**Kick-off: robot vacuum and mop**

Our retail customers want a floor robot for homes with pets and mixed floors, to work with the emptying dock we already sell. We make floor-care appliances on our own moulding and assembly lines. Plan for 60,000 robots a year and a factory cost below 85 US dollars.

**Needs**
- Pass under furniture 110 mm clear, and turn on the spot between chair legs 400 mm apart. Flexible bristles may reach further.
- Weigh no more than 3.5 kg dry, and carry 0.3 kg: at least 220 ml of water, and room for 250 ml of dust.
- Use our 14.4 V battery system. Draw 60 W at full suction and run 2.5 hours at half that. Fan pressure is 6,000 Pa.
- Travel at 0.3 m/s and cross 12 mm door sills.
- Clean along skirting boards. Map and navigate in dark rooms.
- Sense furniture ahead at a push below 6 N.
- Never fall down stairs or wet a carpet.
- Let the owner remove every brush for cleaning without tools.
- Meet IEC 60335-2-2.

**Dock**
- Two sprung contacts at the robot's rear, 140 mm apart and 70 mm above the floor, supply 19 V.
- Its suction mouth takes a central rear opening 54 mm wide and 15 mm high, whose lower edge is 19 mm above the floor.
- It sends an infrared beacon.

Expect hair, grit, damp dust and daily use.

Between our shop and regular suppliers we can get machining, sheet metal, castings, forgings, plastics and rubber, textiles, foam, springs, wire, finishing, electronics and catalogue components. New tooling is acceptable where the volume repays it.

# The design

**1. What the robot must push and carry**

I take 3.1 kg as the dry mass, so the loaded robot weighs 3.4 kg, or 33 N. Carpet drag at a fifth of the weight is 7 N, and the mop adds about 2 N. The drive must therefore pull 9 N steadily, and more at a sill.

**2. A round body that turns in its own width**

Two drive wheels stand on the centre line, with a caster ahead. The farthest rigid point is the bumper, 176 mm from the centre, so the robot sweeps a 352 mm circle. A square front would clean corners better, but at 340 mm wide its corners sweep 480 mm and jam between the chair legs.

The battery sits 73 mm ahead of the axle and the water about 130 mm behind it. Their moments nearly cancel: 0.42 kg × 73 against 0.25 kg × 130. A full tank can thus tip the tail, so a small roller waits there, 0.5 mm above the floor.

**3. Seeing in the dark**

A camera needs light. A lidar inside the 79 mm high body would see only ahead. I put it in a turret instead, which brings the height to 98.5 mm. Its beam lies 84.5 mm up, in an 11 mm slot crossed by three posts that each hide about 8 degrees. A 5:1 round belt turns it at 300 rpm. The rotor takes power through coils and sends data by light, so no contacts wear.

**4. Wheels that follow the floor**

Each wheel sits on a gearbox that is also its swing arm, pivoted 66 mm ahead of the axle. It drops 23 mm. A spring pulls about 15 N at 35 mm from the pivot, which gives 8 N at the wheel, falling to about 3 N at full drop. The robot's weight exceeds this, so on level floor the arms rest on their upper stops.

A 5 W brushed motor drives three spur stages (3.5 × 4.5 × 3.5 = 55:1).
- **Pull:** 0.27 N m on a 33 mm radius gives 8 N a wheel, 16 N in all, against the 9 N needed.
- **Speed:** 100 rpm gives 0.35 m/s.
- **Power:** that is 2.8 W at the wheel, within the motor's 5 W after gear losses.
- **Teeth:** the 0.68 N m peak puts 46 N on the last pair. On 5.8 mm of face at module 0.7, with a form factor of 0.3, that is about 38 MPa. Acetal yields at about 65 MPa, so it bears this for short peaks.
- **Bearing:** the bronze bush reaches into the hub, its middle 6.5 mm from the wheel's mid-plane, so the axle bends little.

**5. One gear family for cost**

The cost limit rules out a separate gearmotor design for each drive. The wheels, side brush and roller share gears: eight patterns make all 16 gears and pinions. Brushed motors drive the wheels, roller, side brush and lidar.

**6. Picking up dirt**

A roller fixed for hard floor would bury itself in carpet. Mine hangs in a frame pivoted 51 mm ahead of it and floats 7 mm. Three rubber blades and three bristle rows, 158 mm long, slide into an extruded core. A rubber bellows joins the moving frame to a fixed plate, and the bin closes on that plate's seal.

The roller motor gives 0.055 N m at 1,100 rpm through 8.25:1. That is 6.3 W from a 7 W motor, which leaves 0.7 W for the losses of three gear meshes, and no reserve. Its current limit protects it in a jam. The torque that carpet takes must be measured before release; if it reaches 0.055 N m, a stronger motor must go in.

The side brush turns 143 mm from the centre and reaches 86 mm, so its bristles pass well outside the body to the skirting.

**7. Dust and water in one drawer**

One bin pulls out to the rear. The dust room lies in the middle, in line with the dock, and a water tank on each side. The alternative, a tank on the mop plate, would press the cloth with 2.5 N when full and nothing when empty. Two 2 N springs press it instead, whatever the water level.

- **Dust:** 88 × 90 × 46 mm less a 59 ml filter leaves about 300 ml.
- **Water:** 56 cm² over 37 mm of height, plus a lower well of 44 cm² by 10 mm, gives about 250 ml.

Air passes the filter before it reaches the fan. The bin's wall at the fan duct slants 15 degrees, so it closes on its foam seal rather than wiping along it. A pump meters water to the mop.

**8. Touch, edges and carpet**

The bumper floats on two pegs in kite-shaped slots: 4 mm straight back, or 2.5 mm aside while moving 1.9 mm back. Two springs of 0.24 N/mm, preloaded by 4 mm, give 1.9 N together at rest and 3.8 N at full stroke. Ribs press two lever switches, 40 degrees to either side.

Four cliff sensors look down near the front edge. An ultrasonic sensor finds carpet, so the robot can keep off it with the mop fitted.

**9. Energy**

Four 18650 cells of 2.6 Ah hold 37 Wh, enough for 1.25 hours at 30 W. Eight hold 14.4 V × 5.2 Ah = 75 Wh, which is 2.5 hours only if all of it can be used, with no reserve for ageing. I therefore use eight cells of 3.2 Ah, which cost more but fit the same pocket: 14.4 V × 6.4 Ah = 92 Wh, or 3.1 hours when new. The pack has its own protection and thermistor, and a 10 A fuse follows it. Charging at 1 A takes over six hours.

**10. Making it at 60,000 a year**

- **Shells, bin, ducts and arms:** injection moulded, mostly in ABS. This volume repays steel moulds with slides. Walls are mostly 2 to 2.5 mm and drafted.
- **Top shell, bumper and turret cap:** PC-ABS, because they take knocks.
- **Roller frame, gear covers and the roller and brush cases:** glass-filled nylon, for stiffness.
- **Gears:** moulded acetal, gated away from teeth and thrust faces.
- **Roller core, blades and squeegee:** extruded and cut, since their sections are constant.
- **Plain pins and caster stem:** headed from wire. The stepped wheel axle is turned.
- **Seals and mop cloth:** die cut. The charging plates are stamped brass, nickel plated.
- **Bought:** motors, blower, pump, battery, sensors, lidar head, bearing, valve, filter and fasteners.

**11. Cables**

One board lies across the front, partly over the battery, with sockets along its edges. Neighbouring sockets have different numbers of ways, so their plugs can't be swapped. The front and carpet sensors are the exception: both have four ways, so their leads must be marked. Leads run under the deck, clear of the arms. The dock leads have a 150 mm loop and the front sensor's a 100 mm loop, so each plugs in before its shell closes.

**12. Assembly and service**

1. Build the wheel modules, roller unit, side gearbox, lidar and bin.
2. Fit the caster, tail roller, floor sensors, fan duct and pump to the chassis.
3. Add the wheel modules, roller unit, side gearbox, fan, board and lidar.
4. Push in the bin, plug in the top shell and screw it down from below.
5. Slide on the bumper and screw on its strip.
6. From below, fit the battery, roller, guard, side brush and mop.

The owner unclips the guard to lift out the roller, and pulls out the caster by hand. The battery is behind four screws.

**13. Check against the brief**

| Target | Verdict |
|---|---|
| 110 mm clearance | Met: 98.5 mm |
| Turn within 400 mm | Met: 352 mm, bristles excluded |
| 3.5 kg dry | 3.1 kg estimated; to be weighed |
| 0.3 kg; 220 ml water, 250 ml dust | Met: about 250 and 300 ml |
| 14.4 V, 60 W, 2.5 h at half power | 14.4 V met: four cells of 3.6 V in series; the pack, its plug and its charging must still be matched to the company's battery system. 60 W not shown: the ratings of fan, motors and pump add up to 59 W (40 + 7 + 2 × 5 + 1 + 1 + 0.3) before the electronics and the brushed motors' own losses, so the real draw must be worked out, then tested. 2.5 h met: 30 W × 2.5 h = 75 Wh, or 81% of the pack's 92 Wh, which leaves 19% for ageing and for charge that can't be drawn |
| 6,000 Pa | Blower's rating; suction at the floor to be tested |
| 0.3 m/s | Met: 0.35 m/s at rated torque |
| 12 mm sill | Missed until the wheel springs are stronger, and then to be tested. A wheel carrying 15 N needs 0.38 N m of its 0.68, but its lugs must hook the edge, and the belly, 9.5 mm up, grounds on the sill once the caster is over, which leaves each tyre only its spring's 8 N. Stronger wheel springs must keep the grip there; their force has to be worked out, below what a wheel carries with the tank empty and the mop pressing. That is under (30 N − 4 N) / 2 = 13 N; above it the arms leave their upper stops |
| Skirting boards | Bristles reach them; pickup to be tested |
| Dark rooms | Lidar needs no light; mapping to be tested |
| Push below 6 N | Bumper: springs give 3.8 N; switches and friction to be tested. Turret: missed, see below |
| Stairs | To be tested. No cliff sensor stands at the rear, so it may reverse only over ground it has crossed |
| Dry carpets | To be tested. The mop can't lift clear, so this rests on the sensor |
| Brushes out without tools | Missed: the side brush has one screw, which holds it against a tassel's pull. Its hub must snap onto the drive instead, with a catch tested to resist that pull and yield to a hand |
| IEC 60335-2-2 | To be tested |
| Hair, grit, damp dust, daily use | Not shown. The life of the brushed motors, gears and bushes must be worked out for daily runs, and the roller's bearings and the paper filter tested with such dirt |
| Dock | Sizes met: plates 140 mm apart at 70 mm; outlet 54 × 15.6 mm, 19 mm up. To be tested: the outlet lies 19 mm inside the rear, so the mouth must seal round its port and leave the emptying door room to swing; and homing on the beacon, with the receiver behind the rear window |
| 85 dollars | Not costed; served by shared gears, brushed motors and one main board |

The turret has no touch switch. Furniture between 79 and 98 mm high meets it first, so its posts must take the full drive force. At the motors' 0.68 N m peak that is 41 N, or as much as the tyres can grip, against the 6 N allowed, so the turret cap must give way on springs and trip a switch; its push is to be tested. It now has only 0.5 mm to the lid and 1.5 mm to the spinning rotor, so both gaps must grow beyond its stroke.

The model that follows doesn't have three of these changes yet: the stronger wheel springs, the side brush's snap-on hub and the sprung turret cap. All three hold up its release.

design.py (build123d, millimetres) builds the pieces and their assembly, and ends with product, the parts list, where each made piece names the folder of its shop programs. Its other words: bodies: what moves as one, the first standing still; joins: how the copies of a body hold; joints: a tree, each at 0 in the pose drawn; stops: copies that meet at the end of a range; couples: gears, screws, belts and cables; followers: pushed along until they touch; rolls: how it runs on the floor; springs: their two ends; cables: drawn only; order: each copy with the way it comes from, and how far; show: about six seconds of the product at work; along: threaded on before the wire is fixed; bends: pressed aside as the other moves; limbs: a latch, tab or flap that bends as part of its piece; yearly: how many are made in a year; spec: the ratings, loads, sizes and flows of such a product; drives: what moves each axis; tools: tool points with their payload. Part 1 of 4:

FILE: design.py
"""Robot vacuum and mop with lidar turret and rear bin. It drives toward -y; its left is +x."""

import math

from build123d import *


# Mouldings
WALL = 2
DRAFT, SHUT_OFF = 0.6, 3  # degrees: on walls, and on edges along which the halves of a mould shut on each other
CORNER, RIB_ROOT = 1, 0.6  # radii of the inside corners between walls, and at the roots of thin ribs
BIG_PILOT, BIG_CLEAR, BIG_BOSS = 2.3, 3.2, 6.2  # for tapping screws ST2.9
SMALL_PILOT, SMALL_CLEAR, SMALL_BOSS = 1.7, 2.5, 5  # for tapping screws ST2.2
TIGHT, BOND = 0.06, 0.2  # on the diameter: interference of a knurled or captive pin, play of a glued seat

# Skin
SKIRT_Z, RIM_Z, SHELL_WALL = 17, 79, 2.2
SHELL_R, SHELL_TOP_R = 171.4, 170.4
BUMPER_R, BUMPER_TOP_R = 172.4, 170
BUMPER_Y, BUMPER_TRAVEL = -3, 4  # the bumper's centre at rest, and its stroke
BUMPER_SWAY = (2.5, 1.9)  # a push on the flank moves it so far aside and back
BUMPER_END, SHELL_END, STRIP_END = 5, 11, -12
STRIP_R, STRIP_TOP, STRIP_GAP = 173, 28, 0.3
DECK_Z, DECK_TOP, DECK_R = 70.5, 73, 164
LID_R, LID_Z, LID_TOP = 156, 75.5, 78
LID_SPRUE = (0, 20)  # its stub is cut off flush with the bosses, and stands in a hole of the deck
TURRET = (0, -30)
TURRET_R, TURRET_FOOT_R, TURRET_TOP, TURRET_SLOT = 35.4, 36, 98.5, (79, 90)
TURRET_POSTS, TURRET_HOLE_R = (-30, 90, 210), 38.2
RIDGE_END, COLLAR_R = 131, 44.5
KEY_PLATE_Y, KEY_PLATE, KEY_D = -110, (40, 20), 16.4
KEY_PLAY, KEY_TRAVEL = 0.5, 0.3
KEYS = [(0, KEY_PLATE_Y + s * (KEY_PLATE[0] - KEY_PLATE[1]) / 2) for s in (-1, 1)]
WINDOW_HALF, WINDOW_Z = 45, (40.5, 62)
SENSOR_SCREWS, SENSOR_FRONT = [(-18, 50), (18, 50)], 165  # behind the window
GROOVE_Z, GROOVE_PITCH, GROOVES, GROOVE_Y = 24, 5.25, 10, (20, 102)
SLOT_ROWS, SLOT_Y, SLOT_LENGTH = range(2, 9), (45, 61, 77), 11
REAR_WINDOW_HALF, REAR_WINDOW_TOP = 24, 74.5
CONTACT_BEARING, CONTACT_Z, CONTACT_R, CONTACT = 155.7, 70.4, 169.4, (30, 6, 0.46)
CONTACT_TAB, CONTACT_BEND, CONTACT_GRIP, CONTACT_FOLD = 3, 0.4, 1.75, 1.5
REAR_SENSOR_SCREWS = [(-14, 152), (14, 152)]
BAY_HALF, BAY_TOP = 128.9, 64.2

# Bin, tank and mop
BIN_R, BIN_Z, BIN_SEAM, BIN_TOP = 170.9, 12.2, 44, 63.7
BIN_FRONT, BIN_HALF, TANK_FRONT, TANK_HALF, TANK_STEP = 58, 46, 104, 128.2, 98
PORT_HALF, PORT_Y = 34, 150
DOOR_PIVOT, FLAP_PIVOT, FLAP_HALF, FLAP_OPEN = (PORT_Y + 6.2, 41.5), (BIN_FRONT + 4.4, 42.3), 26.5, 60  # y, z
DOOR_RIB, FLAP_RIB = 1.4, 12  # how far the rib on the lip reaches behind the pivot
OUTLET_HALF, OUTLET_Z, DOOR_SEAL = 27, (19.2, 34.8), 2  # behind the emptying door
INLET_HALF, INLET_Z, INLET_PLATE_Y, INLET_SEAL = 20, 29, 53.2, 4
DUST_TOP, LID_SEAL, BIN_HINGE, BIN_HINGE_X = 60.2, 2, (PORT_Y + 5.2, 61.2), (25.6, 30.6)  # the dust room's rim and its lid
CLIP_HALF, CLIP_Z = 7, 53  # the lid's catch
FILTER_Y, FILTER_Z, FILTER_DEPTH, FILTER_SEAT = (BIN_FRONT + WALL, PORT_Y), (OUTLET_Z[0], 60), 16, BIN_HALF - WALL
WEDGE_X, WEDGE_ANGLE, PLENUM_X = 50.5, 15, 55  # the clean side of the filter has a slanted wall, which closes on its seal
AIR_PORT_Y, AIR_PORT_Z, FILTER_SEAL, SEAL_GAP = (64, 91), (18, 36), 4, 2.8
LATCH_HALF, LATCH_Z, LATCH_TRAVEL, LATCH_POST = 23, 52, 2.5, (0, 156.2)
LATCH_BARB_X, LATCH_BARB_Y, LATCH_RAIL = 17, 162.5, (160, 163)
CHANNEL_X, CHANNEL_Y = (-BIN_HALF - 4, PLENUM_X + WALL + 4), (134.5, PORT_Y - WALL)  # joins the two tanks, under the ramp to the outlet
FILLERS = [(-70, 125), (70, 125)]
TUB_SPRUE = (0, TANK_FRONT + 6)  # under the tub's floor
VALVE = (-68, 19.5)  # x, z
MOP_POSTS, MOP_SPRINGS = [(-98, 94.3), (98, 94.3)], [(-45, 103), (45, 103)]
MOP_FRONT, MOP_Z, MOP_NOTCH = 78, 3, (16, 146)
MOP_DROP, MOP_RISE, MOP_RAMP, MOP_SEAT = 1.5, 2, 65, 1.2  # its float below and above a level floor, its nose, the springs' recesses
TAIL, TAIL_R, TAIL_HALF = (162, 5.5), 5, 6  # roller in the mop's notch; y, z
MOP_CLIPS, MOP_CATCH, DRIP = [(-84, 96), (84, 96)], 17, (-94, 86)

# Chassis
BELLY_Z, BELLY_R, LEDGE_Z, LEDGE_R, CHASSIS_R = 9.5, 139, 20, 148, 164.3
FLOOR, LEDGE, RIB, RIB_TOP = BELLY_Z + 2.5, LEDGE_Z + WALL, 1.8, 26
TOWER_Z = 60
TOWERS = [(s * x, y) for x, y in ((81, -72), (153, 28), (125, 92)) for s in (1, -1)]
LID_SCREWS = [(s * x, y) for x, y in ((104, -92), (122, 58), (22, 128)) for s in (1, -1)]
CAP_EARS, CAP_EAR_R = (0, 120, 240), 43
STRIP_SCREWS, STRIP_SCREW_R = (-76, -50, -20, 20, 50, 76), 169.1
BUMPER_PEGS, BUMPER_PEG = [(-155, -24), (155, -24)], 3.5
BUMPER_SPRING_X, BUMPER_SPRING_Y, BUMPER_SPRING_Z = 32, (-166, -148), 34
BUMP_BEARINGS, BUMP_R, BUMP_Z, STRIKER = (-40, 40), 160.75, DECK_Z - 5.9, (4.1, 169.8)  # the striker's place across the switch, and its radius
CLIFF_BEARINGS, CLIFF_R = (-57, -20, 20, 57), 153.2
BATTERY, BATTERY_Y, POCKET_TOP = (135, 37, 37), -73, 52
BATTERY_SCREWS = [(s * 56, BATTERY_Y + t * 26.5) for s in (1, -1) for t in (1, -1)]
BOARD_Z, BOARD_T = 56, 1.6
BOARD_TOP, KEY_FOOT = BOARD_Z + BOARD_T, BOARD_Z + BOARD_T + 5
BOARD_OUTLINE = [(-73, -72), (-73, -106), (-45, -106), (-45, -146), (50, -146), (73, -128), (73, -72)]
BOARD_SCREWS = [(-52, -88), (52, -88), (-15, -118), (15, -118)]
SOCKETS = {
    "roller": (2, (50, -72), 90), "fan": (6, (38, -72), 90), "dock": (5, (21, -72), 90),
    "lidar": (6, (-42, -72), 90), "speaker": (2, (-56, -72), 90), "pump": (3, (-65, -72), 90),
    "left wheel": (8, (73, -94), 0), "right wheel": (8, (-73, -94), 180), "left sensors": (7, (73, -117), 0),
    "right sensors": (7, (-27, -146), 270), "side brush": (2, (-45, -141), 180), "front sensor": (4, (10, -146), 270), "carpet": (4, (36, -146), 270)}
SOCKET_PITCH, SOCKET_INSET = 2, 5.5  # JST PH, side entry
POWER_SOCKET, POWER_PITCH, POWER_PLUG = (63, -81), 3.96, 15  # JST VH, side entry: its middle pin, and how far its plug reaches
NAVIGATOR, ANTENNA = (-31.5, -119.3), (-115, -67)
PACK_PLUG, PACK_PLUG_Z = (40, -48.4), 39.5  # in a bay of the battery pocket
PACK_PLUG_SCREWS, BATTERY_PAD = [(PACK_PLUG[0] + s * 9, PACK_PLUG[1]) for s in (1, -1)], 3
CARPET_SENSOR, SPEAKER, PUMP = (50, -120), (-102, 65), (VALVE[0], 72)
PUMP_SCREWS = [(PUMP[0] + s * 13, PUMP[1]) for s in (1, -1)]
FAN, FAN_Z, FAN_R, FAN_SEAL = (95, 71), 40, 28.5, 3
FAN_EARS = [(35 * math.cos(math.radians(a)), 35 * math.sin(math.radians(a))) for a in (5, 135, 212)]
DRAIN, DRAIN_D = (12, -37), 6.5  # left where the sprue is drilled out
CASTER, CASTER_TRAIL, CASTER_WHEEL_R, CASTER_ROOF = (0, -130), 6, 10, 31

MOTOR_PINION, FIRST_WHEEL = (0.5, 12, 0.25), (0.5, 42, -0.25)
FIRST_PINION, SECOND_WHEEL = (0.5, 12, 0.25), (0.5, 54, -0.25)
SECOND_PINION, OUTPUT_WHEEL = (0.7, 12, 0.25), (0.7, 42, -0.25)
IDLER, SOCKET_WHEEL = (0.7, 32, -0.25), (0.7, 22, 0.25)
BACKLASH, GEAR_PIN, CASE_DEPTH, MOTOR_SEAT = 0.12, 2, 14, 2.5
PIN_PLAY, PIN_SLOT = 0.02, 0.35  # of a gear pin in its cover, and what a slot adds along the line of the shafts


def centres(a, b):
    return a[0] * (a[1] + b[1]) / 2


def toward(point, length, angle):
    return point[0] + length * math.cos(math.radians(angle)), point[1] + length * math.sin(math.radians(angle))


def bearing(radius, angle, centre=(0, 0)):
    """A place by its angle from straight ahead, positive to the robot's left."""
    return toward(centre, radius, angle - 90)


def train(*angles):
    """Shafts of the 55:1 train, from the output to the motor."""
    shafts = [(0, 0)]
    for pair, angle in zip(((OUTPUT_WHEEL, SECOND_PINION), (SECOND_WHEEL, FIRST_PINION), (FIRST_WHEEL, MOTOR_PINION)), angles):
        shafts.append(toward(shafts[-1], centres(*pair), angle))
    return shafts


# Wheel modules. The arm's own x, y, z are the robot's y, z and outward, from the axle
WHEEL_R, WHEEL_WIDTH, WHEEL_X, RIM_R, LUGS = 33, 17, 116, 28, 20
ARM_X, ARM_ANGLE, ARM_PIVOT, ARM_DROP = 125.5, 165.5, (-66, -5.5), 20
ARM_SHAFTS = train(ARM_ANGLE, ARM_ANGLE, ARM_ANGLE)
ARM_SCREWS, ARM_PEG = [(-44, -6), (-58.5, 2), (19.5, 0)], (-12, 10.6)
HOUSING_X, HOUSING_Y, HOUSING_TOP = (104.3, 145), (-75.5, 39), 69.5
HOUSING_SCREWS = [(99.5, -72.5), (112, 44), (129, 44)]
WHEEL_SPRING_X, WHEEL_SPRING_Z, SPRING_HOLES, SPRING_HOLE = 134, 62.5, (-46.5, 26.5), 1.6
WHEEL_SPRING_Y = SPRING_HOLES[0] + SPRING_HOLE / 2, SPRING_HOLES[1] - SPRING_HOLE / 2  # where its hooks bear
LIFT_SWITCH, TERMINAL_PITCH = (94, -42.6, 18.65), 5.08

# Roller unit. Its gearbox has the axes of the left arm, from the roller's axis
ROLLER_Y, ROLLER_R, ROLLER_X = 19, 19.5, (-80, 82)
FRAME_X, FRAME_Z, FRAME_PIVOT, FRAME_ARM_X, FRAME_FLANGE = (-89, 85), 8, (-32, 24), 60, 2.1
FRAME_SAG, FRAME_FLOAT = -1.5, 6.5  # degrees below and above a level floor
ROLLER_SHAFTS = [(0, 0)]
for pair, angle in (((SOCKET_WHEEL, IDLER), 105), ((IDLER, SECOND_PINION), 140), ((SECOND_WHEEL, MOTOR_PINION), 185)):
    ROLLER_SHAFTS.append(toward(ROLLER_SHAFTS[-1], centres(*pair), angle))
ROLLER_SCREWS = [(-26.5, 8), (8, 30)]
GUARD_CLIPS, GUARD_CATCH, GUARD_RAIL, GUARD_MOUTH, GRIP_HALF = (-42, 42), 21, FRAME_Z + 3, 17, 9
DUCT_HALF, DUCT_Z, DUCT_END, DUCT_BEAD, BOOT_WALL, BOOT_CREST = 23, (22, 44), 46, (0.7, 1.2), 0.8, 49.3
PIVOT_CAPS, PIVOT_CAP_T = [(s * (FRAME_ARM_X + 6), FRAME_PIVOT[0] - 6.5) for s in (1, -1)], 3

# Side brush
BRUSH, BRUSH_R, BRUSH_ARMS = (-104, -98), 86, (41, 161, 281)
SIDE_Z, SIDE_ANGLE, SIDE_EAR = 42, 32, 1.6  # the gearbox lies upside down, with its motor on top
SIDE_SHAFTS = train(SIDE_ANGLE, SIDE_ANGLE, SIDE_ANGLE)
SIDE_SCREWS = [toward((0, 0), 22.5, -42), toward((0, 0), 36, 65), toward((0, 0), 66, SIDE_ANGLE)]

# Lidar
LIDAR_Z, BELT_Z, BELT_D = 56, 66.5, 2
ROTOR_R, ROTOR_PULLEY, MOTOR_PULLEY, LIDAR_MOTOR = 31.8, 60, 12, (-50, 0)
LIDAR_SCREWS = [(-32, -28), (32, -28), (-37, 13.5), (37, 13.5)]
HEAD_SCREWS = [(-19, 6), (19, 6)]

ADD, CUT, KEEP = Mode.ADD, Mode.SUBTRACT, Mode.INTERSECT


# Outlines and features


def rect(x0, x1, y0, y1, radius=0):
    with BuildSketch() as sketch:
        with Locations(((x0 + x1) / 2, (y0 + y1) / 2)):
            RectangleRounded(abs(x1 - x0), abs(y1 - y0), radius) if radius else Rectangle(abs(x1 - x0), abs(y1 - y0))
    return sketch.sketch


def discs(d, *places):
    with BuildSketch() as sketch:
        with Locations(*(places or [(0, 0)])):
            Circle(d / 2)
    return sketch.sketch


def polygon(*corners):
    """A third number at a corner is its radius."""
    points = [c[:2] for c in corners]
    clockwise = sum(a[0] * b[1] - a[1] * b[0] for a, b in zip(points, points[1:] + points[:1])) < 0
    with BuildSketch() as sketch:
        Polygon(*(points[::-1] if clockwise else points), align=None)
        for corner in (c for c in corners if len(c) > 2):
            fillet(sketch.vertices().sort_by_distance((*corner[:2], 0))[0], corner[2])
    return sketch.sketch


def wrap(*circles, inset=0):
    """The outline that a band takes round circles (centre, radius), listed anticlockwise."""
    circles = [(c, r - inset) for c, r in circles]
    pairs = list(zip(circles, circles[1:] + circles[:1]))
    normals = [math.degrees(math.atan2(b[1] - a[1], b[0] - a[0]) - math.acos((ra - rb) / math.dist(a, b))) for (a, ra), (b, rb) in pairs]
    with BuildSketch() as sketch:
        with BuildLine():
            for k, ((a, ra), (b, rb)) in enumerate(pairs):
                start, end = normals[k - 1], normals[k]
                ThreePointArc(toward(a, ra, start), toward(a, ra, start + (end - start) % 360 / 2), toward(a, ra, end))
                Line(toward(a, ra, end), toward(b, rb, end))
        make_face()
    return sketch.sketch


def prisms(outlines, start, end, draft=None, plane=Plane.XY):
    """Outlines extruded from start to end, narrowing toward end by the draft. Sides up to 3 high go without."""
    draft = (DRAFT if abs(end - start) > 3 else 0) if draft is None else draft
    way, base, solids = plane.z_dir * (end - start), plane.offset(start), []
    for outline in outlines if isinstance(outlines, list) else [outlines]:
        for face in outline.faces():
            solid = Solid.extrude(face.moved(base.location), way)
            if draft:
                sides = [f for f in solid.faces() if abs(f.normal_at().dot(plane.z_dir)) < 0.5]
                solid = solid.draft(sides, Plane(base.origin, z_dir=way), draft)
            solids.append(solid)
    return solids


def pad(outlines, start, end, draft=None, plane=Plane.XY, mode=ADD):
    add(prisms(outlines, start, end, draft, plane), mode=mode)


def pocket(outlines, start, end, draft=None, plane=Plane.XY):
    pad(outlines, start, end, draft, plane, CUT)


def holes(d, places, start, end, plane=Plane.XY):
    pad(discs(d, *places), start, end, 0, plane, CUT)


def seat(d, places, mouth, land, end, plane=Plane.XY):
    """A hole that is true to size from land to end, and opens by 1 degree from land to its mouth."""
    holes(d, places, land, end, plane)
    pocket(discs(d, *places), land, mouth, -1, plane)


def inside_corners(builder, shortest=8):
    """The edges along which two faces meet in a notch of 60 to 130 degrees."""
    sides = {}
    for face in builder.faces():
        for edge in face.edges().filter_by(lambda e: e.length > shortest):
            sides.setdefault(edge, []).append((face.normal_at(edge @ 0.5), edge % 0.5))
    pairs = ((edge, *faces) for edge, faces in sides.items() if len(faces) == 2)
    return ShapeList(edge for edge, (a, along), (b, _) in pairs if 50 < a.get_angle(b) < 120 and a.cross(along).dot(b) > 0)


def blunt(outline, start, end, radius=CORNER, draft=None):
    """A prism with round edges at its far end: a dome, or the room under one."""
    solid, = prisms(outline, start, end, draft)
    return solid.fillet(radius, solid.edges().group_by(Axis.Z)[-1 if end > start else 0])


def turned(*corners, mode=ADD, at=(0, 0)):
    """A profile of (radius, z) corners, revolved about the upright axis through at."""
    section = polygon(*corners).moved(Plane(origin=(*at, 0), x_dir=(1, 0, 0), z_dir=(0, -1, 0)).location)
    revolve(section, Axis((*at, 0), (0, 0, 1)), mode=mode)


def lead_in(d, z, inward, size=0.4):
    """Chamfer at the mouth of a bore on the z axis."""
    turned((0, z), (d / 2 + size, z), (d / 2 - 0.1, z + inward * (size + 0.1)), (0, z + inward * (size + 0.1)), mode=CUT)


def hexagon(radius):
    return polygon(*(toward((0, 0), radius, 60 * k) for k in range(6)))


def placed(outline, at=(0, 0), angle=0):
    return outline.moved(Location((*at, 0), (0, 0, angle)))


def lean(height):
    return height * math.tan(math.radians(DRAFT))


def teeth(module, count, shift):
    """Involute spur outline, pressure angle 20 degrees, with a tooth on +x."""
    pitch, alpha = module * count / 2, math.radians(20)
    base, root, tip = pitch * math.cos(alpha), pitch - (1.25 - shift) * module, pitch + (0.9 + shift) * module
    thick = module * (math.pi / 2 + 2 * shift * math.tan(alpha)) - BACKLASH / 2
    involute = lambda a: math.tan(a) - a
    half = lambda r: math.degrees(thick / 2 / pitch + involute(alpha) - involute(math.acos(min(base / r, 1))))
    foot = base if base > root + 0.1 else root
    radii, step = (foot, 0.55 * foot + 0.45 * tip, tip), 360 / count
    edges = []
    for k in range(count):
        flank = lambda r, side, n=k: (*toward((0, 0), r, n * step + side * half(r)), 0)
        edges += [Edge.make_three_point_arc(*(flank(r, side) for r in radii)) for side in (-1, 1)]
        edges += [Edge.make_line(flank(tip, -1), flank(tip, 1)), Edge.make_line(flank(root, 1), flank(root, -1, k + 1))]
        edges += [Edge.make_line(flank(root, side), flank(foot, side)) for side in (-1, 1) if foot > root]
    with BuildSketch() as sketch:
        make_face(edges)
    return sketch.sketch


SIDE = Plane.YZ  # outlines in y and z, extruded along x
FRONT = Plane(origin=(0, 0, 0), x_dir=(1, 0, 0), z_dir=(0, -1, 0))  # outlines in x and z, extruded forward
BUMPER_CENTRE = (0, BUMPER_Y)
WEDGE = Plane(origin=(WEDGE_X, BIN_FRONT, 0), x_dir=(*toward((0, 0), 1, 90 - WEDGE_ANGLE), 0), z_dir=(*toward((0, 0), 1, -WEDGE_ANGLE), 0))  # the bin's slanted wall


def facing(angle, z=0):
    """Outlines across and up, extruded outward from the robot's axis at that bearing."""
    return Plane(origin=(0, 0, z), x_dir=(*toward((0, 0), 1, angle), 0), z_dir=(*bearing(1, angle), 0))


def shell_r(z):
    return SHELL_R + (SHELL_TOP_R - SHELL_R) * (z - SKIRT_Z) / (RIM_Z - SKIRT_Z)


def bumper_r(z):
    return BUMPER_R + (BUMPER_TOP_R - BUMPER_R) * (z - SKIRT_Z) / (RIM_Z - SKIRT_Z)


def band(radius, z0, z1, outer, inner):
    """Corners of a ring that follows a leaning wall, between two depths under its outside."""
    return (radius(z0) - outer, z0), (radius(z1) - outer, z1), (radius(z1) - inner, z1), (radius(z0) - inner, z0)


# Skin


def vent_slots():
    return [rect(y - SLOT_LENGTH / 2, y + SLOT_LENGTH / 2, z - 1.1, z + 1.1, 1) for y in SLOT_Y for z in (GROOVE_Z + k * GROOVE_PITCH for k in SLOT_ROWS)]


def vent_grooves():
    """Shallow grooves that follow the wall, on both flanks."""
    with BuildPart() as grooves:
        for z in (GROOVE_Z + k * GROOVE_PITCH for k in range(GROOVES)):
            r = shell_r(z)
            turned((r - 0.7, z - 1.3), (r + 0.7, z - 2.1), (r + 0.7, z + 2.1), (r - 0.7, z + 1.3))
        pad(rect(-180, 180, *GROOVE_Y), SKIRT_Z, RIM_Z, 0, mode=KEEP)
    return grooves.part


def contact_recess(side):
    """The seat of a charging plate and the slots for its tabs, all open straight to the rear."""
    (length, width, t), outward = CONTACT, facing(side * CONTACT_BEARING, CONTACT_Z).offset(CONTACT_R)
    floor = rect(-length / 2 - 0.7, length / 2 + 0.7, -width / 2 - 0.2, width / 2 + 0.2, 1.4).face().moved(outward.location)
    solids = [Solid.extrude(floor, (0, 3, 0))]
    for s in (1, -1):
        tab = [outward.from_local_coords((s * along, 0, depth)) for along in (length / 2 - t - 0.15, length / 2 + 0.1) for depth in (0, -CONTACT_GRIP)]
        solids += prisms(rect(min(p.X for p in tab), max(p.X for p in tab), CONTACT_Z - 1.7, CONTACT_Z + 1.7), -175, 2.5 - min(p.Y for p in tab), 0, FRONT)
    return solids


def latch_keepers():
    """They hang from the rim, and two webs tie each to the edge of the deck above the latch's barb."""
    front, foot = LATCH_BARB_Y + 0.2, RIM_Z - 1.7
    web = (157.6, 75), (157.6, DECK_Z - 0.4), (front - 2, BAY_TOP + 2.6), (front + 1, BAY_TOP + 2.6), (front + 1, 76.6), (161, 76)
    keepers = prisms(both(rect(LATCH_BARB_X - 4, LATCH_BARB_X + 4, front, front + 2.8)), foot, BAY_TOP)
    return keepers + [hook(s * LATCH_BARB_X + side, foot, BAY_TOP, *web, half=0.9) for s in (1, -1) for side in (-2.6, 2.6)]


def make_top_shell():
    inner, under = SHELL_R - SHELL_WALL, RIM_Z - 2.1
    cap_ears = [bearing(CAP_EAR_R, a, TURRET) for a in CAP_EARS]
    with BuildPart() as shell:
        turned((SHELL_R, SKIRT_Z), (SHELL_TOP_R, RIM_Z, 2.6), (166, RIM_Z, 3), (158.4, 75.3), (156.8, 75.3), (156.8, DECK_TOP), (0, DECK_TOP),
               (0, DECK_Z), (158.8, DECK_Z), (158.8, 73.2), (166.4, under), (shell_r(under) - SHELL_WALL, under), (inner, SKIRT_Z))
        ends = polygon((158, DECK_Z), (169, DECK_Z), (169, under + 0.5), (166, under + 0.5), (158, 73.8))
        pad([ends, ends.mirror(Plane.YZ)], -SHELL_END, -SHELL_END - 2.6, 0, FRONT)  # close the hollow rim
        pad(rect(-180, 180, SHELL_END, 180), SKIRT_Z, RIM_Z + 1, mode=KEEP)
        pad(discs(2 * DECK_R) & rect(-180, 180, -180, SHELL_END + 1.5), DECK_Z, DECK_TOP)  # the deck runs on under the bumper
        pad(discs(BIG_BOSS + 0.4, *TOWERS), DECK_Z, TOWER_Z)
        pad(discs(10.6, *LID_SCREWS), DECK_Z, DECK_Z - 2.5)
        pad(discs(SMALL_BOSS, *cap_ears, *REAR_SENSOR_SCREWS), DECK_TOP, LID_Z - 0.2)
        pad([rect(s * 35.3, s * 36.7, 70, 150) for s in (1, -1)], DECK_Z, BAY_TOP)  # rails over the bin
        pad([rect(x - 0.7, x + 0.7, y - 4, y + 4) for x in (42.8, 58.8) for y in (-30, 8)], DECK_Z, BAY_TOP)  # keep the leads off the lidar
        pad(rect(-66.7, -65.3, -38, -22), DECK_Z, LIDAR_Z - 1)
        add(latch_keepers())
        holes(BIG_PILOT, TOWERS, TOWER_Z, DECK_Z + 0.5)
        holes(6.8, LID_SCREWS, DECK_TOP, DECK_Z - 0.5)
        holes(SMALL_CLEAR, LID_SCREWS, DECK_TOP, DECK_Z - 3)
        holes(SMALL_PILOT, cap_ears + REAR_SENSOR_SCREWS, DECK_Z, LID_Z)
        holes(2 * TURRET_HOLE_R, [TURRET], DECK_Z, DECK_TOP)
        holes(6, [LID_SPRUE], DECK_Z, DECK_TOP)
        holes(4.3, KEYS, DECK_Z, DECK_TOP)
        holes(21, KEYS, DECK_TOP - 1.2, DECK_TOP)
        pocket(rect(-BAY_HALF, BAY_HALF, 100, 180), SKIRT_Z, BAY_TOP)
        pocket(rect(-REAR_WINDOW_HALF, REAR_WINDOW_HALF, 165, 180), BAY_TOP, REAR_WINDOW_TOP)
        add(vent_grooves(), mode=CUT)
        for s in (1, -1):
            pocket(vent_slots(), s * 175, s * 144, 0, SIDE)
            add(contact_recess(s), mode=CUT)
    return shell.part


def window_outline():
    half, (low, high) = WINDOW_HALF, WINDOW_Z
    return polygon((-half - 3, low, 6), (half + 3, low, 6), (half - 8.5, high, 19), (8.5 - half, high, 19))


def strip_screws():
    return [bearing(STRIP_SCREW_R, a, BUMPER_CENTRE) for a in STRIP_SCREWS]


def bumper_bosses():
    """They run up the wall, into which they sink."""
    with BuildPart() as bosses:
        pad(discs(5.3, *strip_screws()), RIM_Z - 1.5, STRIP_TOP)
        turned(*band(bumper_r, STRIP_TOP, RIM_Z - 1.5, 1.5, 10), at=BUMPER_CENTRE, mode=KEEP)
    return bosses.part


def strikers():
    """Ribs that bear on the levers of the bump switches, 9.5 from their hinges. A hit from any side presses a lever flat."""
    across, radius = STRIKER
    return [placed(wrap(((x, -radius), 0.8), ((x, -radius - 0.8), 0.8)), angle=a) for a in BUMP_BEARINGS for x in [-math.copysign(across, a)]]


def strip_room(gap=0):
    """The strip's share of the skirt, with leaning ends."""
    return prisms(rect(-200, 200, -200, STRIP_END - gap), SKIRT_Z, STRIP_TOP, SHUT_OFF)[0]


def bumper_inside():
    """Corners of its section, from under the lip down to the skirt."""
    under = RIM_Z - 2.1
    return (158.8, 73.3), (166.4, under), (bumper_r(under) - SHELL_WALL, under), (BUMPER_R - SHELL_WALL, SKIRT_Z)


def make_bumper():
    with BuildPart() as bumper:
        turned((BUMPER_R, SKIRT_Z), (BUMPER_TOP_R, RIM_Z, 2.6), (166, RIM_Z, 3), (158.4, 75.3), (153, 75.3), (153, 73.3), *bumper_inside(), at=BUMPER_CENTRE)
        pad(rect(-180, 180, -180, BUMPER_END), SKIRT_Z, RIM_Z + 1, mode=KEEP)
        add(strip_room(), mode=CUT)
        add(bumper_bosses())
        pad(strikers(), RIM_Z - 1.6, BUMP_Z - 2)
        holes(SMALL_PILOT, strip_screws(), STRIP_TOP, STRIP_TOP + 7.5)
        pocket(window_outline(), 180, 160, 0, FRONT)
    return bumper.part


def make_bumper_strip():
    flange = LEDGE_Z - 0.5
    with BuildPart() as strip:
        turned((STRIP_R - 0.2, SKIRT_Z, 1.2), (STRIP_R, STRIP_TOP), (STRIP_R - 2.4, STRIP_TOP),
               (STRIP_R - 2.6, flange), (158.5, flange), (158.5, SKIRT_Z), at=BUMPER_CENTRE)
        add(strip_room(STRIP_GAP), mode=KEEP)
        pad(discs(7, *strip_screws()), flange, STRIP_TOP)
        fillet(inside_corners(strip), RIB_ROOT)
        pad([rect(x - math.copysign(3.5, x), x + math.copysign(6, x), y - 5, y + 5, 1.5) for x, y in BUMPER_PEGS], SKIRT_Z, flange)
        pad(discs(BUMPER_PEG, *BUMPER_PEGS), flange, LEDGE + 0.2, 0)
        pad(discs(BUMPER_PEG, *BUMPER_PEGS), LEDGE + 0.2, LEDGE + 1.4, 35)
        pocket(discs(4.7, *strip_screws()), SKIRT_Z, STRIP_TOP - 1.5)
        holes(SMALL_CLEAR, strip_screws(), SKIRT_Z, STRIP_TOP)
    return strip.part


def make_front_window():
    """Its flange carries the front seats of the bumper's springs, whose pilots find them as the bumper slides on."""
    face, seats = -BUMPER_Y + bumper_r(sum(WINDOW_Z) / 2), [(s * BUMPER_SPRING_X, BUMPER_SPRING_Z) for s in (1, -1)]
    with BuildPart() as window:
        turned(*band(bumper_r, STRIP_TOP, 70, 0, SHELL_WALL + 1.1), at=BUMPER_CENTRE)
        pad(rect(-WINDOW_HALF - 2, WINDOW_HALF + 2, STRIP_TOP + 1.5, WINDOW_Z[1] + 2), 160, 180, 0, FRONT, KEEP)
        pad(discs(7.4, *seats), 3.3 - BUMPER_SPRING_Y[0], -BUMPER_SPRING_Y[0], plane=FRONT)
        pad(discs(4.6, *seats), -BUMPER_SPRING_Y[0], -BUMPER_SPRING_Y[0] - 4, 18, FRONT)
        add(window_rebate(), mode=CUT)
        pocket(discs(3, *seats), 5 - BUMPER_SPRING_Y[0], -BUMPER_SPRING_Y[0] - 1, 6, FRONT)
        pad(discs(SMALL_BOSS, *SENSOR_SCREWS), face - 4, SENSOR_FRONT, plane=FRONT)
        holes(SMALL_PILOT, SENSOR_SCREWS, SENSOR_FRONT, SENSOR_FRONT + 5.7, FRONT)
    return window.part


def window_rebate():
    """The bumper's wall, which the window's flange is welded to."""
    with BuildPart() as rebate:
        turned(*band(bumper_r, STRIP_TOP, 70, -1, SHELL_WALL), at=BUMPER_CENTRE)
        pocket(window_outline(), 160, 180, 1, FRONT)
    return rebate.part


def make_rear_window():
    with BuildPart() as window:
        turned(*band(shell_r, BAY_TOP, REAR_WINDOW_TOP - 0.1, 0, SHELL_WALL))
        pad(rect(0.2 - REAR_WINDOW_HALF, REAR_WINDOW_HALF - 0.2, 160, 180), BAY_TOP, RIM_Z, 0, mode=KEEP)
        add(rear_window_flange())
    return window.part


def rear_window_flange():
    with BuildPart() as flange:
        turned(*band(shell_r, BAY_TOP, REAR_WINDOW_TOP + 1.5, SHELL_WALL, SHELL_WALL + 1.1))
        pad(rect(-REAR_WINDOW_HALF - 3, REAR_WINDOW_HALF + 3, 160, 180), BAY_TOP, RIM_Z, 0, mode=KEEP)
    return flange.part


def charging_plate(folded):
    """Its underside lies on z = 0. A tab at each end passes through the shell and is folded over behind it."""
    length, width, t = CONTACT
    flat, inner, outer = length / 2 - CONTACT_BEND - t, CONTACT_BEND, CONTACT_BEND + t
    x, low = length / 2, -CONTACT_GRIP
    if folded:
        tab = polygon((flat - 1, t), (x, t, outer), (x, low - t, outer), (flat - CONTACT_FOLD, low - t),
                      (flat - CONTACT_FOLD, low), (x - t, low, inner), (x - t, 0, inner), (flat - 1, 0))
    else:
        tip = low + inner - math.pi / 2 * (inner + t / 2) - CONTACT_FOLD
        tab = polygon((flat - 1, t), (x, t, outer), (x, tip), (x - t, tip), (x - t, 0, inner), (flat - 1, 0))
    with BuildPart() as plate:
        pad(rect(-flat + 0.5, flat - 0.5, -width / 2, width / 2, 1.2), 0, t)
        pad([tab, tab.mirror(Plane.YZ)], -CONTACT_TAB / 2, CONTACT_TAB / 2, 0, FRONT)
    return plate.part


def make_charging_plate():
    return charging_plate(folded=True)


def key_plate_outline(grow=0):
    return wrap(*((key, KEY_PLATE[1] / 2 + grow) for key in KEYS))


def lid_ridge():
    """The collar round the turret, which runs out into a ridge on each side."""
    with BuildSketch() as ridge:
        Circle(COLLAR_R)
        Polygon((-RIDGE_END, -1), (0, -1.8), (RIDGE_END, -1), (RIDGE_END, 1), (0, 1.8), (-RIDGE_END, 1), align=None)
        fillet(ridge.vertices().filter_by(lambda v: abs(v.X) < RIDGE_END - 1 and abs(v.Y) < 3), 14)
        fillet(ridge.vertices().filter_by(lambda v: abs(v.X) > RIDGE_END - 1), 0.9)
    return placed(ridge.sketch, TURRET)


def make_lid():
    with BuildPart() as lid:
        turned((0, LID_Z), (LID_R, LID_Z), (LID_R - 0.1, LID_TOP, 1.5), (0, LID_TOP))
        pad(lid_ridge(), LID_TOP, LID_TOP + 0.7, 25)
        pad([discs(d) - discs(d - 2.8) for d in (295, 175)] + [placed(rect(86.5, 146.5, -0.7, 0.7), angle=a) for a in range(15, 360, 30)], LID_Z, DECK_TOP)  # it stands on these ribs
        pad([discs(SMALL_BOSS, *LID_SCREWS), discs(4.2, LID_SPRUE)], LID_Z, DECK_Z - 0.5)
        holes(SMALL_PILOT, LID_SCREWS, DECK_Z - 0.5, LID_Z + 0.3)
        holes(2 * TURRET_HOLE_R, [TURRET], LID_Z, LID_TOP + 1)
        pocket(key_plate_outline(0.1), LID_Z, LID_TOP)
    return lid.part


def turret_posts():
    """Deep toward the rotor, and carried down inside the foot ring. The slots between them have round corners."""
    low, high, half, corner = *TURRET_SLOT, 2.3, 1.5
    sectors = lambda side: [placed(rect(-side, side, -45, -25), angle=a) for a in TURRET_POSTS]
    with BuildPart() as posts:
        turned((TURRET_R - 2.1, DECK_Z - WALL), (TURRET_FOOT_R + 0.8, DECK_Z - WALL), (TURRET_FOOT_R + 0.8, low - 1), (TURRET_FOOT_R, low), (TURRET_R, high), (TURRET_R - 2.3, high))
        pad(sectors(half), high, DECK_Z - WALL, mode=KEEP)
    with BuildPart() as buttresses:
        turned((TURRET_R - 0.5, low), (TURRET_R + 1.6, low), (TURRET_R - 0.1, high), (TURRET_R - 0.5, high))
        pad(sectors(half - 0.15), low, high, mode=KEEP)
    with BuildPart() as corners:
        for z, way, radii in ((low, 1, (TURRET_FOOT_R + 0.1, TURRET_R + 1.3)), (high, -1, (TURRET_R - WALL + 0.1, TURRET_R - 0.15))):
            reach = half - 0.2 + corner
            flare = rect(-reach, reach, z, z + way * corner) - discs(2 * corner, *((s * reach, z + way * corner) for s in (1, -1)))
            add([solid & prisms(discs(2 * radii[1]) - discs(2 * radii[0]), low - 1, high + 1, 0)[0] for a in TURRET_POSTS for solid in prisms(flare, 25, 45, 0, facing(a))])
    return [posts.part, buttresses.part, corners.part]


def make_turret_cap():
    """Round its own axis. The foot ring is wider than the cap, so the slot needs no slides."""
    low, high = TURRET_SLOT
    ears = [bearing(CAP_EAR_R, a) for a in CAP_EARS]
    with BuildPart() as cap:
        turned((TURRET_R - WALL, high), (TURRET_R, high), (TURRET_R - 0.2, TURRET_TOP, 2.4),
               (32.2, TURRET_TOP), (31.6, TURRET_TOP - 0.5), (0, TURRET_TOP - 0.3),
               (0, TURRET_TOP - 2.3), (TURRET_R - WALL - 0.1, TURRET_TOP - 2.3, 0.8))
        turned((TURRET_FOOT_R + 0.15, DECK_Z - WALL), (TURRET_FOOT_R + 1.75, DECK_Z - WALL), (TURRET_FOOT_R + 1.6, low), (TURRET_FOOT_R, low))
        add(turret_posts())
        pad([placed(rect(-5.5, 5.5, -CAP_EAR_R - 4, -TURRET_R - 1, 1), angle=a) for a in CAP_EARS], DECK_Z - WALL, DECK_Z)
        holes(SMALL_CLEAR, ears, DECK_Z - WALL, DECK_Z)
    return cap.part


def make_key_plate():
    with BuildPart() as plate:
        pad(key_plate_outline(), LID_Z, LID_TOP + 0.2)
        pad(key_plate_outline(2), LID_Z - 1, LID_Z)
        pocket(discs(KEY_D + 0.5, *KEYS), LID_Z - 1, LID_TOP + 1, 1)
    return plate.part


def make_key():
    top, flange = LID_TOP + 0.4, LID_Z - 1 - KEY_PLAY
    with BuildPart() as key:
        turned((0, top - 0.3), (3.4, top - 0.3), (3.8, top - 0.6), (4.4, top - 0.6), (4.8, top - 0.2), (KEY_D / 2 - 0.05, top, 0.5), (KEY_D / 2, flange),
               (KEY_D / 2 + 1.2, flange), (KEY_D / 2 + 1.2, flange - 1.3), (KEY_D / 2 - 1.4, flange - 1.3),
               (KEY_D / 2 - 1.5, top - 2), (2.05, top - 2), (1.85, KEY_FOOT), (0, KEY_FOOT))
    return key.part


def make_brush_hub():
    """Hub with three drooping roots, moulded round the tufts."""
    with BuildPart() as hub:
        turned((0, 7), (11, 7), (12.5, 9), (12, 14.5, 1), (6.5, 14.5), (6.3, 16.5), (0, 16.5))
        add([brush_root().rotate(Axis.Z, a) for a in (0, 120, 240)])
        pocket(hexagon(4.08), 16.5, 11.5)
        pocket(discs(20) - discs(13.4), 14.5, 9.5, 2)
        holes(SMALL_CLEAR, [(0, 0)], 7, 12)
        holes(5, [(0, 0)], 7, 9.5)
        add([make_tuft().rotate(Axis.Z, a) for a in (0, 120, 240)], mode=CUT)
    return hub.part


def brush_root():
    with BuildPart() as root:
        pad(polygon((10.5, 12.6), (15, 12.2), (34, 7.3), (34, 4), (15, 8.6), (10.5, 9.4)), -4, 4, 0, FRONT)
        pad(rect(5, 33.5, -2.9, 2.9), 3.5, 14, 2, mode=KEEP)
    return root.part


def make_tuft():
    with BuildPart() as tuft:
        with BuildSketch(FRONT):
            with BuildLine():
                Line((26, 6.85), (35, 4.6))
                ThreePointArc((35, 4.6), (60, 0.75), (BRUSH_R, 0.1))
                Polyline((BRUSH_R, 0.1), (BRUSH_R, 0.9))
                ThreePointArc((BRUSH_R, 0.9), (60, 1.85), (35, 6.2))
                Polyline((35, 6.2), (26, 8.45), (26, 6.85))
            make_face()
        extrude(amount=5, both=True)
        pad(polygon((20, -1.2), (45, -1.2), (90, -3.4), (90, 3.4), (45, 1.2), (20, 1.2)), 0, 12, 0, mode=KEEP)
    return tuft.part


# Bin, tank and mop


def both(outline):
    return [outline, outline.mirror(Plane.YZ)]


def wedge(y, inset=0):
    """The point of the bin's slanted wall at y."""
    angle = math.radians(WEDGE_ANGLE)
    return WEDGE_X + (y - BIN_FRONT) * math.tan(angle) - inset / math.cos(angle), y


def bin_outline():
    return polygon((-BIN_HALF, BIN_FRONT, 2), (*wedge(BIN_FRONT), 2), wedge(TANK_FRONT), (TANK_HALF, TANK_FRONT, 2), (TANK_HALF, 180),
                   (-TANK_HALF, 180), (-TANK_HALF, TANK_FRONT, 2), (-BIN_HALF, TANK_FRONT)) & discs(2 * BIN_R)


def tank_rooms(outer=TANK_HALF - WALL, grow=0):
    wall = WALL - grow
    front, cheek = TANK_FRONT + wall, PORT_HALF + wall
    return [polygon(*((s * x, y) for x, y in ((inner - grow, front), (outer + grow, front), (outer + grow, 180), (cheek, 180),
                                              (cheek, PORT_Y + wall), (inner - grow, PORT_Y + wall)))) & discs(2 * (BIN_R - wall))
            for s, inner in ((1, PLENUM_X + WALL), (-1, BIN_HALF))]


def dust_room():
    """With two pillars on the front wall for the inlet flap; the left one also guides the filter."""
    return rect(-FILTER_SEAT, FILTER_SEAT, *FILTER_Y) - both(rect(FLAP_HALF - 3, FILTER_SEAT - FILTER_DEPTH, BIN_FRONT, FLAP_PIVOT[0] + 2.7))


def plenum():
    """The clean side of the filter."""
    front, back = FILTER_Y
    return polygon((BIN_HALF, front), wedge(front, WALL), wedge(TANK_FRONT, WALL), (PLENUM_X, TANK_FRONT), (PLENUM_X, back), (BIN_HALF, back))


def filter_window():
    return rect(FILTER_SEAT - 1, BIN_HALF + 1, FILTER_Y[0] + 3, FILTER_Y[1] - 3)


def air_port():
    return rect(*AIR_PORT_Y, *AIR_PORT_Z, 2)


def outlet(grow=0):
    return rect(-OUTLET_HALF - grow, OUTLET_HALF + grow, OUTLET_Z[0] - grow, OUTLET_Z[1] + grow, 2 + grow)


def channel_outline(grow=0):
    (x0, x1), (y0, y1) = CHANNEL_X, CHANNEL_Y
    return rect(x0 - 2.5 - grow, x1 + 2.5 + grow, y0 - 1.4 - grow, y1 + 1.4 + grow, 1 + grow)


def channel():
    """Under the ramp; at each end it opens into a tank."""
    (y0, y1), floor, roof = CHANNEL_Y, BIN_Z + WALL, OUTLET_Z[0] - WALL
    way = prisms(polygon((y0 - 0.15, BIN_Z), (y0, floor + 0.3), (y0 + 6.5, roof), (y1 - 0.3, roof, CORNER), (y1, BIN_Z)), -70, 70, 0, SIDE)[0]
    return way & prisms(rect(*CHANNEL_X, y0 - 2, y1 + 2), BIN_Z, roof + 1, SHUT_OFF)[0]


def inlet_notch():
    return prisms(rect(-INLET_HALF, INLET_HALF, BIN_FRONT - 2, BIN_FRONT + WALL + 2), BIN_SEAM, INLET_Z, SHUT_OFF)[0]

def make_bin_tub():
    floor, step, sill, y0, stop = BIN_Z + WALL, LEDGE + 0.2, OUTLET_Z[0], CHANNEL_Y[0], FILTER_SEAT - FILTER_DEPTH
    with BuildPart() as tub:
        pad(bin_outline(), BIN_SEAM, BIN_Z)
        pocket(both(rect(TANK_STEP - 0.1, 140, 90, 180)), BIN_Z, step)
        pocket([dust_room(), plenum(), *tank_rooms(TANK_STEP - WALL + 0.2)], BIN_SEAM, floor)
        pocket(tank_rooms(), BIN_SEAM, step + WALL)
        corners = inside_corners(tub, 3)
        seats = corners.filter_by_position(Axis.X, -FLAP_HALF, FILTER_SEAT).filter_by_position(Axis.Y, *FILTER_Y).filter_by_position(Axis.Z, sill, BIN_SEAM)
        fillet(corners - seats, CORNER)  # the filter and the inlet flap have square seats
        pad([outside - room for outside, room in zip(tank_rooms(grow=0.9), tank_rooms())], BIN_SEAM, BIN_SEAM + 1.2)  # tongue of the welded joint
        pocket(rect(-PORT_HALF, PORT_HALF, PORT_Y + WALL, 180) - both(rect(PORT_HALF - 2, 40, PORT_Y, DOOR_PIVOT[0] + 3)), BIN_SEAM, floor)
        pocket(outlet(), 1 - PORT_Y, -PORT_Y - WALL - 1, 0, FRONT)
        add(inlet_notch(), mode=CUT)
        for (y, z), half in ((DOOR_PIVOT, PORT_HALF), (FLAP_PIVOT, FLAP_HALF)):
            pocket(both(rect(half - 4, half + 0.4, y - 1.65, y + 1.65)), BIN_SEAM, z - 1.6)
        pad(polygon((y0 - 5, floor), (y0 + 6, sill), (PORT_Y + 1, sill), (PORT_Y + 1, floor)), 1 - BIN_HALF, PLENUM_X + 1, 0, SIDE)  # leads the dirt up to the outlet
        add(channel(), mode=CUT)
        pocket(channel_outline(0.1), BIN_Z, BIN_Z + 1)
        pad(rect(stop + 7, stop + 8.6, FILTER_Y[0] - 1, FILTER_Y[0] + 5), floor, FILTER_Z[0])  # the filter stands on this rib and on the ramp
        pad(rect(stop - 1.6, stop + 0.2, PORT_Y - 8, PORT_Y - 3), sill, sill + 3)
        pocket(filter_window(), BIN_SEAM, FILTER_Z[0] + 3)
        pocket(air_port(), BIN_HALF + 1.5, wedge(TANK_FRONT)[0], 0, SIDE)
        holes(7, [VALVE], 1 - TANK_FRONT, -TANK_FRONT - 3, FRONT)
    return tub.part


def make_channel_strip():
    with BuildPart() as strip:
        pad(channel_outline(), 0, 1)
    return strip.part


def lid_recess(grow=0):
    return rect(-BIN_HALF - 0.3 - grow, BIN_HALF + 0.3 + grow, BIN_FRONT - 5, PORT_Y + 3.6 + grow)


def hinge_hoods():
    """They reach in from the cheeks, over the outer ends of the lid's pins."""
    return both(rect(BIN_HINGE_X[1] + 0.4, PORT_HALF + 0.5, BIN_HINGE[0] - 1.6, BIN_HINGE[0] + 1.6))


def make_bin_top():
    """Welded to the tub round the tanks; the dust room is open at the top."""
    shelf, stop, (y, z), (rail_front, rail_back) = BIN_SEAM + WALL, FILTER_SEAT - FILTER_DEPTH, BIN_HINGE, LATCH_RAIL
    with BuildPart() as top:
        pad(bin_outline(), BIN_SEAM, BIN_TOP)
        pocket([plenum(), *tank_rooms()], BIN_SEAM, DUST_TOP - WALL)
        pocket([room - lid_recess(WALL) for room in (plenum() & rect(0, 70, 68, 180), *tank_rooms())], BIN_SEAM, BIN_TOP - WALL)
        fillet(inside_corners(top, 2), CORNER)
        guide = rect(LATCH_HALF + 0.2, BIN_HINGE_X[0] - 0.4, PORT_Y, 168) + rect(LATCH_HALF + 0.2, LATCH_HALF + 4, rail_front - 1.8, rail_back + 1.8)
        guide -= rect(LATCH_HALF, LATCH_HALF + 2.5, rail_front - 0.24, rail_back + 0.24)  # deep enough to clear the gate's scar on the rail
        pocket(rect(-PORT_HALF, PORT_HALF, PORT_Y + WALL, 180) - both(guide), BIN_TOP, shelf)  # recess for the latch, with a groove in each side
        fillet(inside_corners(top, 5).filter_by(lambda e: not LATCH_HALF - 1 < abs(e.center().X) < LATCH_HALF + 1), RIB_ROOT)  # its cheeks stay square
        pocket(lid_recess() - both(rect(LATCH_HALF, BIN_HINGE_X[0], y - 2.3, y)), BIN_TOP, DUST_TOP, 0)
        pocket(both(rect(LATCH_HALF, BIN_HINGE_X[0], y - 3, y)), BIN_TOP, z + 1.4)
        pocket(both(rect(LATCH_HALF, BIN_HINGE_X[0], y - 1.08, y + 1.08)), BIN_TOP, z - 1.05)  # cradles of the lid's pins
        pad(hinge_hoods(), z + 1.1, BIN_TOP)
        pocket(dust_room() - rect(stop - 1.8, stop, PORT_Y - 3, PORT_Y + 1), BIN_SEAM, DUST_TOP)
        fillet(inside_corners(top).filter_by_position(Axis.X, -FILTER_SEAT, -FLAP_HALF).filter_by_position(Axis.Y, *FILTER_Y), CORNER)
        pocket(tank_rooms(grow=0.95), BIN_SEAM, BIN_SEAM + 1.2)
        pocket(filter_window(), BIN_SEAM, FILTER_Z[1] - 3)
        pad(polygon((BIN_FRONT + 1, CLIP_Z), (BIN_FRONT - 1, CLIP_Z), (BIN_FRONT - 1, CLIP_Z + 0.6), (BIN_FRONT + 1, CLIP_Z + 4.6)),
            0.5 - CLIP_HALF, CLIP_HALF - 0.5, 0, SIDE)  # barb for the lid's clip
        pad(both(rect(12, 13.6, PORT_Y + 1, 165)), shelf, LATCH_Z - LATCH_TRAVEL, DRAFT)  # the latch lands on these
        pad(discs(4.4, LATCH_POST), shelf, LATCH_Z + 5)
        holes(SMALL_PILOT, [LATCH_POST], LATCH_Z + 5, LATCH_Z - 2)
        holes(12, FILLERS, BIN_TOP - WALL, BIN_TOP)
        pocket([wrap(((x, y), 8.5), ((x, y + 15), 6)) for x, y in FILLERS], BIN_TOP - 1, BIN_TOP)
    return top.part


def bin_lid_outline(inset=0):
    return rect(inset - BIN_HALF, BIN_HALF - inset, BIN_FRONT + inset, PORT_Y + WALL - inset, 2)


def make_bin_lid():
    """Hinged at the rear. A finger under the tab in front bends the clip off its barb and lifts the lid."""
    under, (y, z), front, catch = BIN_TOP - WALL, BIN_HINGE, BIN_FRONT - 0.3, CLIP_Z - 0.05
    legs = both(rect(CLIP_HALF, CLIP_HALF + 6, front - 1.1, front))
    with BuildPart() as lid:
        pad(bin_lid_outline() + both(rect(CLIP_HALF - 0.2, CLIP_HALF + 6.2, front - 1.1, front + 1)), under, BIN_TOP)
        pad(bin_lid_outline(4.2) - bin_lid_outline(5.6), under, DUST_TOP + 0.1)  # locates the seal
        pad(legs, under, catch - 0.5)
        pad(rect(-CLIP_HALF - 6.2, CLIP_HALF + 6.2, front - 6, front + 0.1, 0.6), catch, catch - 2)
        for s in (1, -1):
            pad(discs(2 * (BIN_TOP - z), BIN_HINGE) + polygon((y - 4, under), (y - 2.6, under), (y + z - BIN_TOP, z), (y, z), (y, BIN_TOP), (y - 4, BIN_TOP)), *(s * x for x in BIN_HINGE_X), 0, SIDE)
        holes(HINGE_PIN[0] - TIGHT / 2, [BIN_HINGE], -PORT_HALF, PORT_HALF, SIDE)
    return lid.part


def lid_seal_outline():
    return bin_lid_outline() - bin_lid_outline(4)


def make_lid_seal():
    with BuildPart() as seal:
        pad(lid_seal_outline(), 0, LID_SEAL)
    return seal.part


def make_bin_latch():
    """A finger tray on two rails 15 long, in line with its barbs. These have ramps of 32 degrees and stand behind keepers of the top shell."""
    outline = rect(0.15 - LATCH_HALF, LATCH_HALF - 0.15, PORT_Y + 2.35, 180) & discs(2 * BIN_R - 0.6)
    back, floor, rails = LATCH_BARB_Y, LATCH_Z + 1.6, both(rect(LATCH_HALF - 1.6, LATCH_HALF + 1.6, *LATCH_RAIL))
    with BuildPart() as latch:
        pad(outline, LATCH_Z, floor)
        pad(outline & rect(-LATCH_HALF, LATCH_HALF, back - 2.2, 180), floor, BIN_TOP - 0.3)
        fillet(inside_corners(latch), 0.8)
        add(blunt(rect(1.9 - LATCH_HALF, LATCH_HALF - 1.9, back - 0.1, 180, 1.2), BIN_TOP - 0.3, floor, 0.8), mode=CUT)
        pad(rails, LATCH_Z, BIN_TOP - 0.6)
        pad(rails, LATCH_Z, BIN_SEAM + WALL + LATCH_TRAVEL + 0.1)
        pad(discs(7.4, LATCH_POST), floor, LATCH_Z + 5, 1)
        barb = polygon((back - 2.1, BIN_TOP - 0.4), (back - 0.12, BIN_TOP - 0.4), (back - 0.15, BAY_TOP + 2), (back - 0.7, BAY_TOP + 2))
        ramp = (back - 5.3, floor), (back - 1, floor), (back - 0.7, BAY_TOP + 2), (back - 5.1, BAY_TOP - 0.8)
        for x in (-LATCH_BARB_X, LATCH_BARB_X):
            pad(barb, x - 3, x + 3, 0, SIDE)
            add(hook(x, floor, BAY_TOP + 2, *ramp, half=1.1))
        pocket(discs(5.1, LATCH_POST), LATCH_Z, LATCH_Z + 5)
    return latch.part


def flap(outline, lip, half, rib):
    """A plate that hangs on a pin along x, through the origin."""
    pad(outline, 0.6, 2.1, plane=FRONT)
    pad(discs(3), -half, half, 0, SIDE)
    pad(rect(3 - INLET_HALF, INLET_HALF - 3, lip + 1.5, lip + 3), 0.6, -rib, plane=FRONT)  # stiffens the lip


def make_emptying_door():
    """A narrow bead presses into the seal: that takes 11 N mm, and the spring gives 20."""
    half, neck, lip = OUTLET_HALF + 4.4, OUTLET_HALF - 3.5, -25.5
    with BuildPart() as door:
        flap(polygon((-neck, 0), (-neck, -3.5), (-half, -3.5), (-half, lip, 2), (half, lip, 2), (half, -3.5), (neck, -3.5), (neck, 0)), lip, PORT_HALF, DOOR_RIB)
        pad(placed(outlet(2.1) - outlet(1.1), (0, -DOOR_PIVOT[1])), 2.1, 2.7, plane=FRONT)
    return door.part


def flap_tail():
    """Corners in y and z. It meets the bin's front wall at full opening."""
    return [toward(toward((0, 0), across, -FLAP_OPEN), along, 90 - FLAP_OPEN) for across, along in ((-1, 0), (-2.35, 4.5), (-1, 4.9), (1, 0))]


def make_inlet_flap():
    """The deep rib is a counterweight: it holds the plate against the bin's front wall."""
    half, lip = INLET_HALF + 2.5, INLET_Z - 3 - FLAP_PIVOT[1]
    with BuildPart() as inlet:
        flap(polygon((-half, 0), (-half, lip, 2), (half, lip, 2), (half, 0)), lip, FLAP_HALF, FLAP_RIB)
        pad(polygon(*flap_tail()), -6, 6, 0, SIDE)
    return inlet.part


def door_seal_outline():
    return outlet(3.2) - outlet()


def make_door_seal():
    with BuildPart() as seal:
        pad(door_seal_outline(), 0, DOOR_SEAL)
    return seal.part


def filter_outline(inset=0):
    y, z = (FILTER_Y[1] - FILTER_Y[0]) / 2 - inset, (FILTER_Z[1] - FILTER_Z[0]) / 2 - inset
    return rect(-y, y, -z, z, 1)


def make_filter_frame():
    """Rubber, a little tight in its slot; it lifts out by the tab on its upper edge. The clean side lies on z = 0, where the suction seats it."""
    top = (FILTER_Z[0] - FILTER_Z[1]) / 2
    with BuildPart() as frame:
        pad(filter_outline(), 0, FILTER_DEPTH, 0)
        pocket(filter_outline(1.5), FILTER_DEPTH, 1.4, 0)
        pocket([rect(u - 9.7, u + 9.7, top + 3.2, -top - 3.2, 1) for u in (-31.8, -10.6, 10.6, 31.8)], 0, 1.4)
        pad(rect(-12, 12, top, top + 1.5), FILTER_DEPTH, FILTER_DEPTH + 12, 0)
    return frame.part


def make_filler_plug():
    """With a bead under the tank's roof, a tab to lift it by, and a pinhole that lets air in as the water goes."""
    with BuildPart() as plug:
        turned((0.4, 0), (8.3, 0), (8.3, -1), (6.3, -1), (6.3, -2.1), (6.7, -2.5), (5.4, -5), (4.4, -5), (4.3, -1.4), (0.4, -1.4))
        pad(rect(-3, 3, 5, 15, 2), 0, -1)
    return plug.part


def mop_outline(radius, grow=0):
    half, front = MOP_NOTCH[0] + 2 - grow, MOP_NOTCH[1] - 2 + grow
    return (rect(-125 - grow, 125 + grow, MOP_FRONT - grow, 190, 8) & discs(2 * radius)) - rect(-half, half, front, 190, 6)


def hook(x, foot, tip, *profile, half=4, draft=1):
    """An upright hook or rib with drafted flanks, from its profile in y and z."""
    with BuildPart() as arm:
        pad(polygon(*profile), x - half - 1, x + half + 1, 0, SIDE)
        pad(rect(x - half, x + half, -200, 200), foot, tip, draft, mode=KEEP)
    return arm.part


def offset_box(outline, wall=1.3):
    box = outline.bounding_box()
    return rect(box.min.X - wall, box.max.X + wall, box.min.Y - wall, box.max.Y + wall)


def at_mop_clips(shape):
    """A copy at each clip, with its y outward: the two barbs pull against each other."""
    return [placed(shape, (x, y), -math.copysign(90, x)) for x, y in MOP_CLIPS]


def mop_hook(*profile):
    """A hook, or the room under its barb, at each clip."""
    return at_mop_clips(hook(0, MOP_Z, max(z for _, z in profile), *profile, half=4.3, draft=SHUT_OFF))


def mop_barb():
    """A ramp: about 20 N pull the mop off."""
    catch = MOP_CATCH + MOP_DROP
    return (0.5, catch - 0.12), (1.4, catch + 0.51), (1.4, catch + 0.9), (0.1, catch + 3.2)


def mop_windows():
    heel, nose = mop_barb()[:2]
    return mop_hook((3, MOP_Z), (0.6, MOP_Z), (0.6, MOP_Z + WALL), heel, nose, (2, nose[1]))
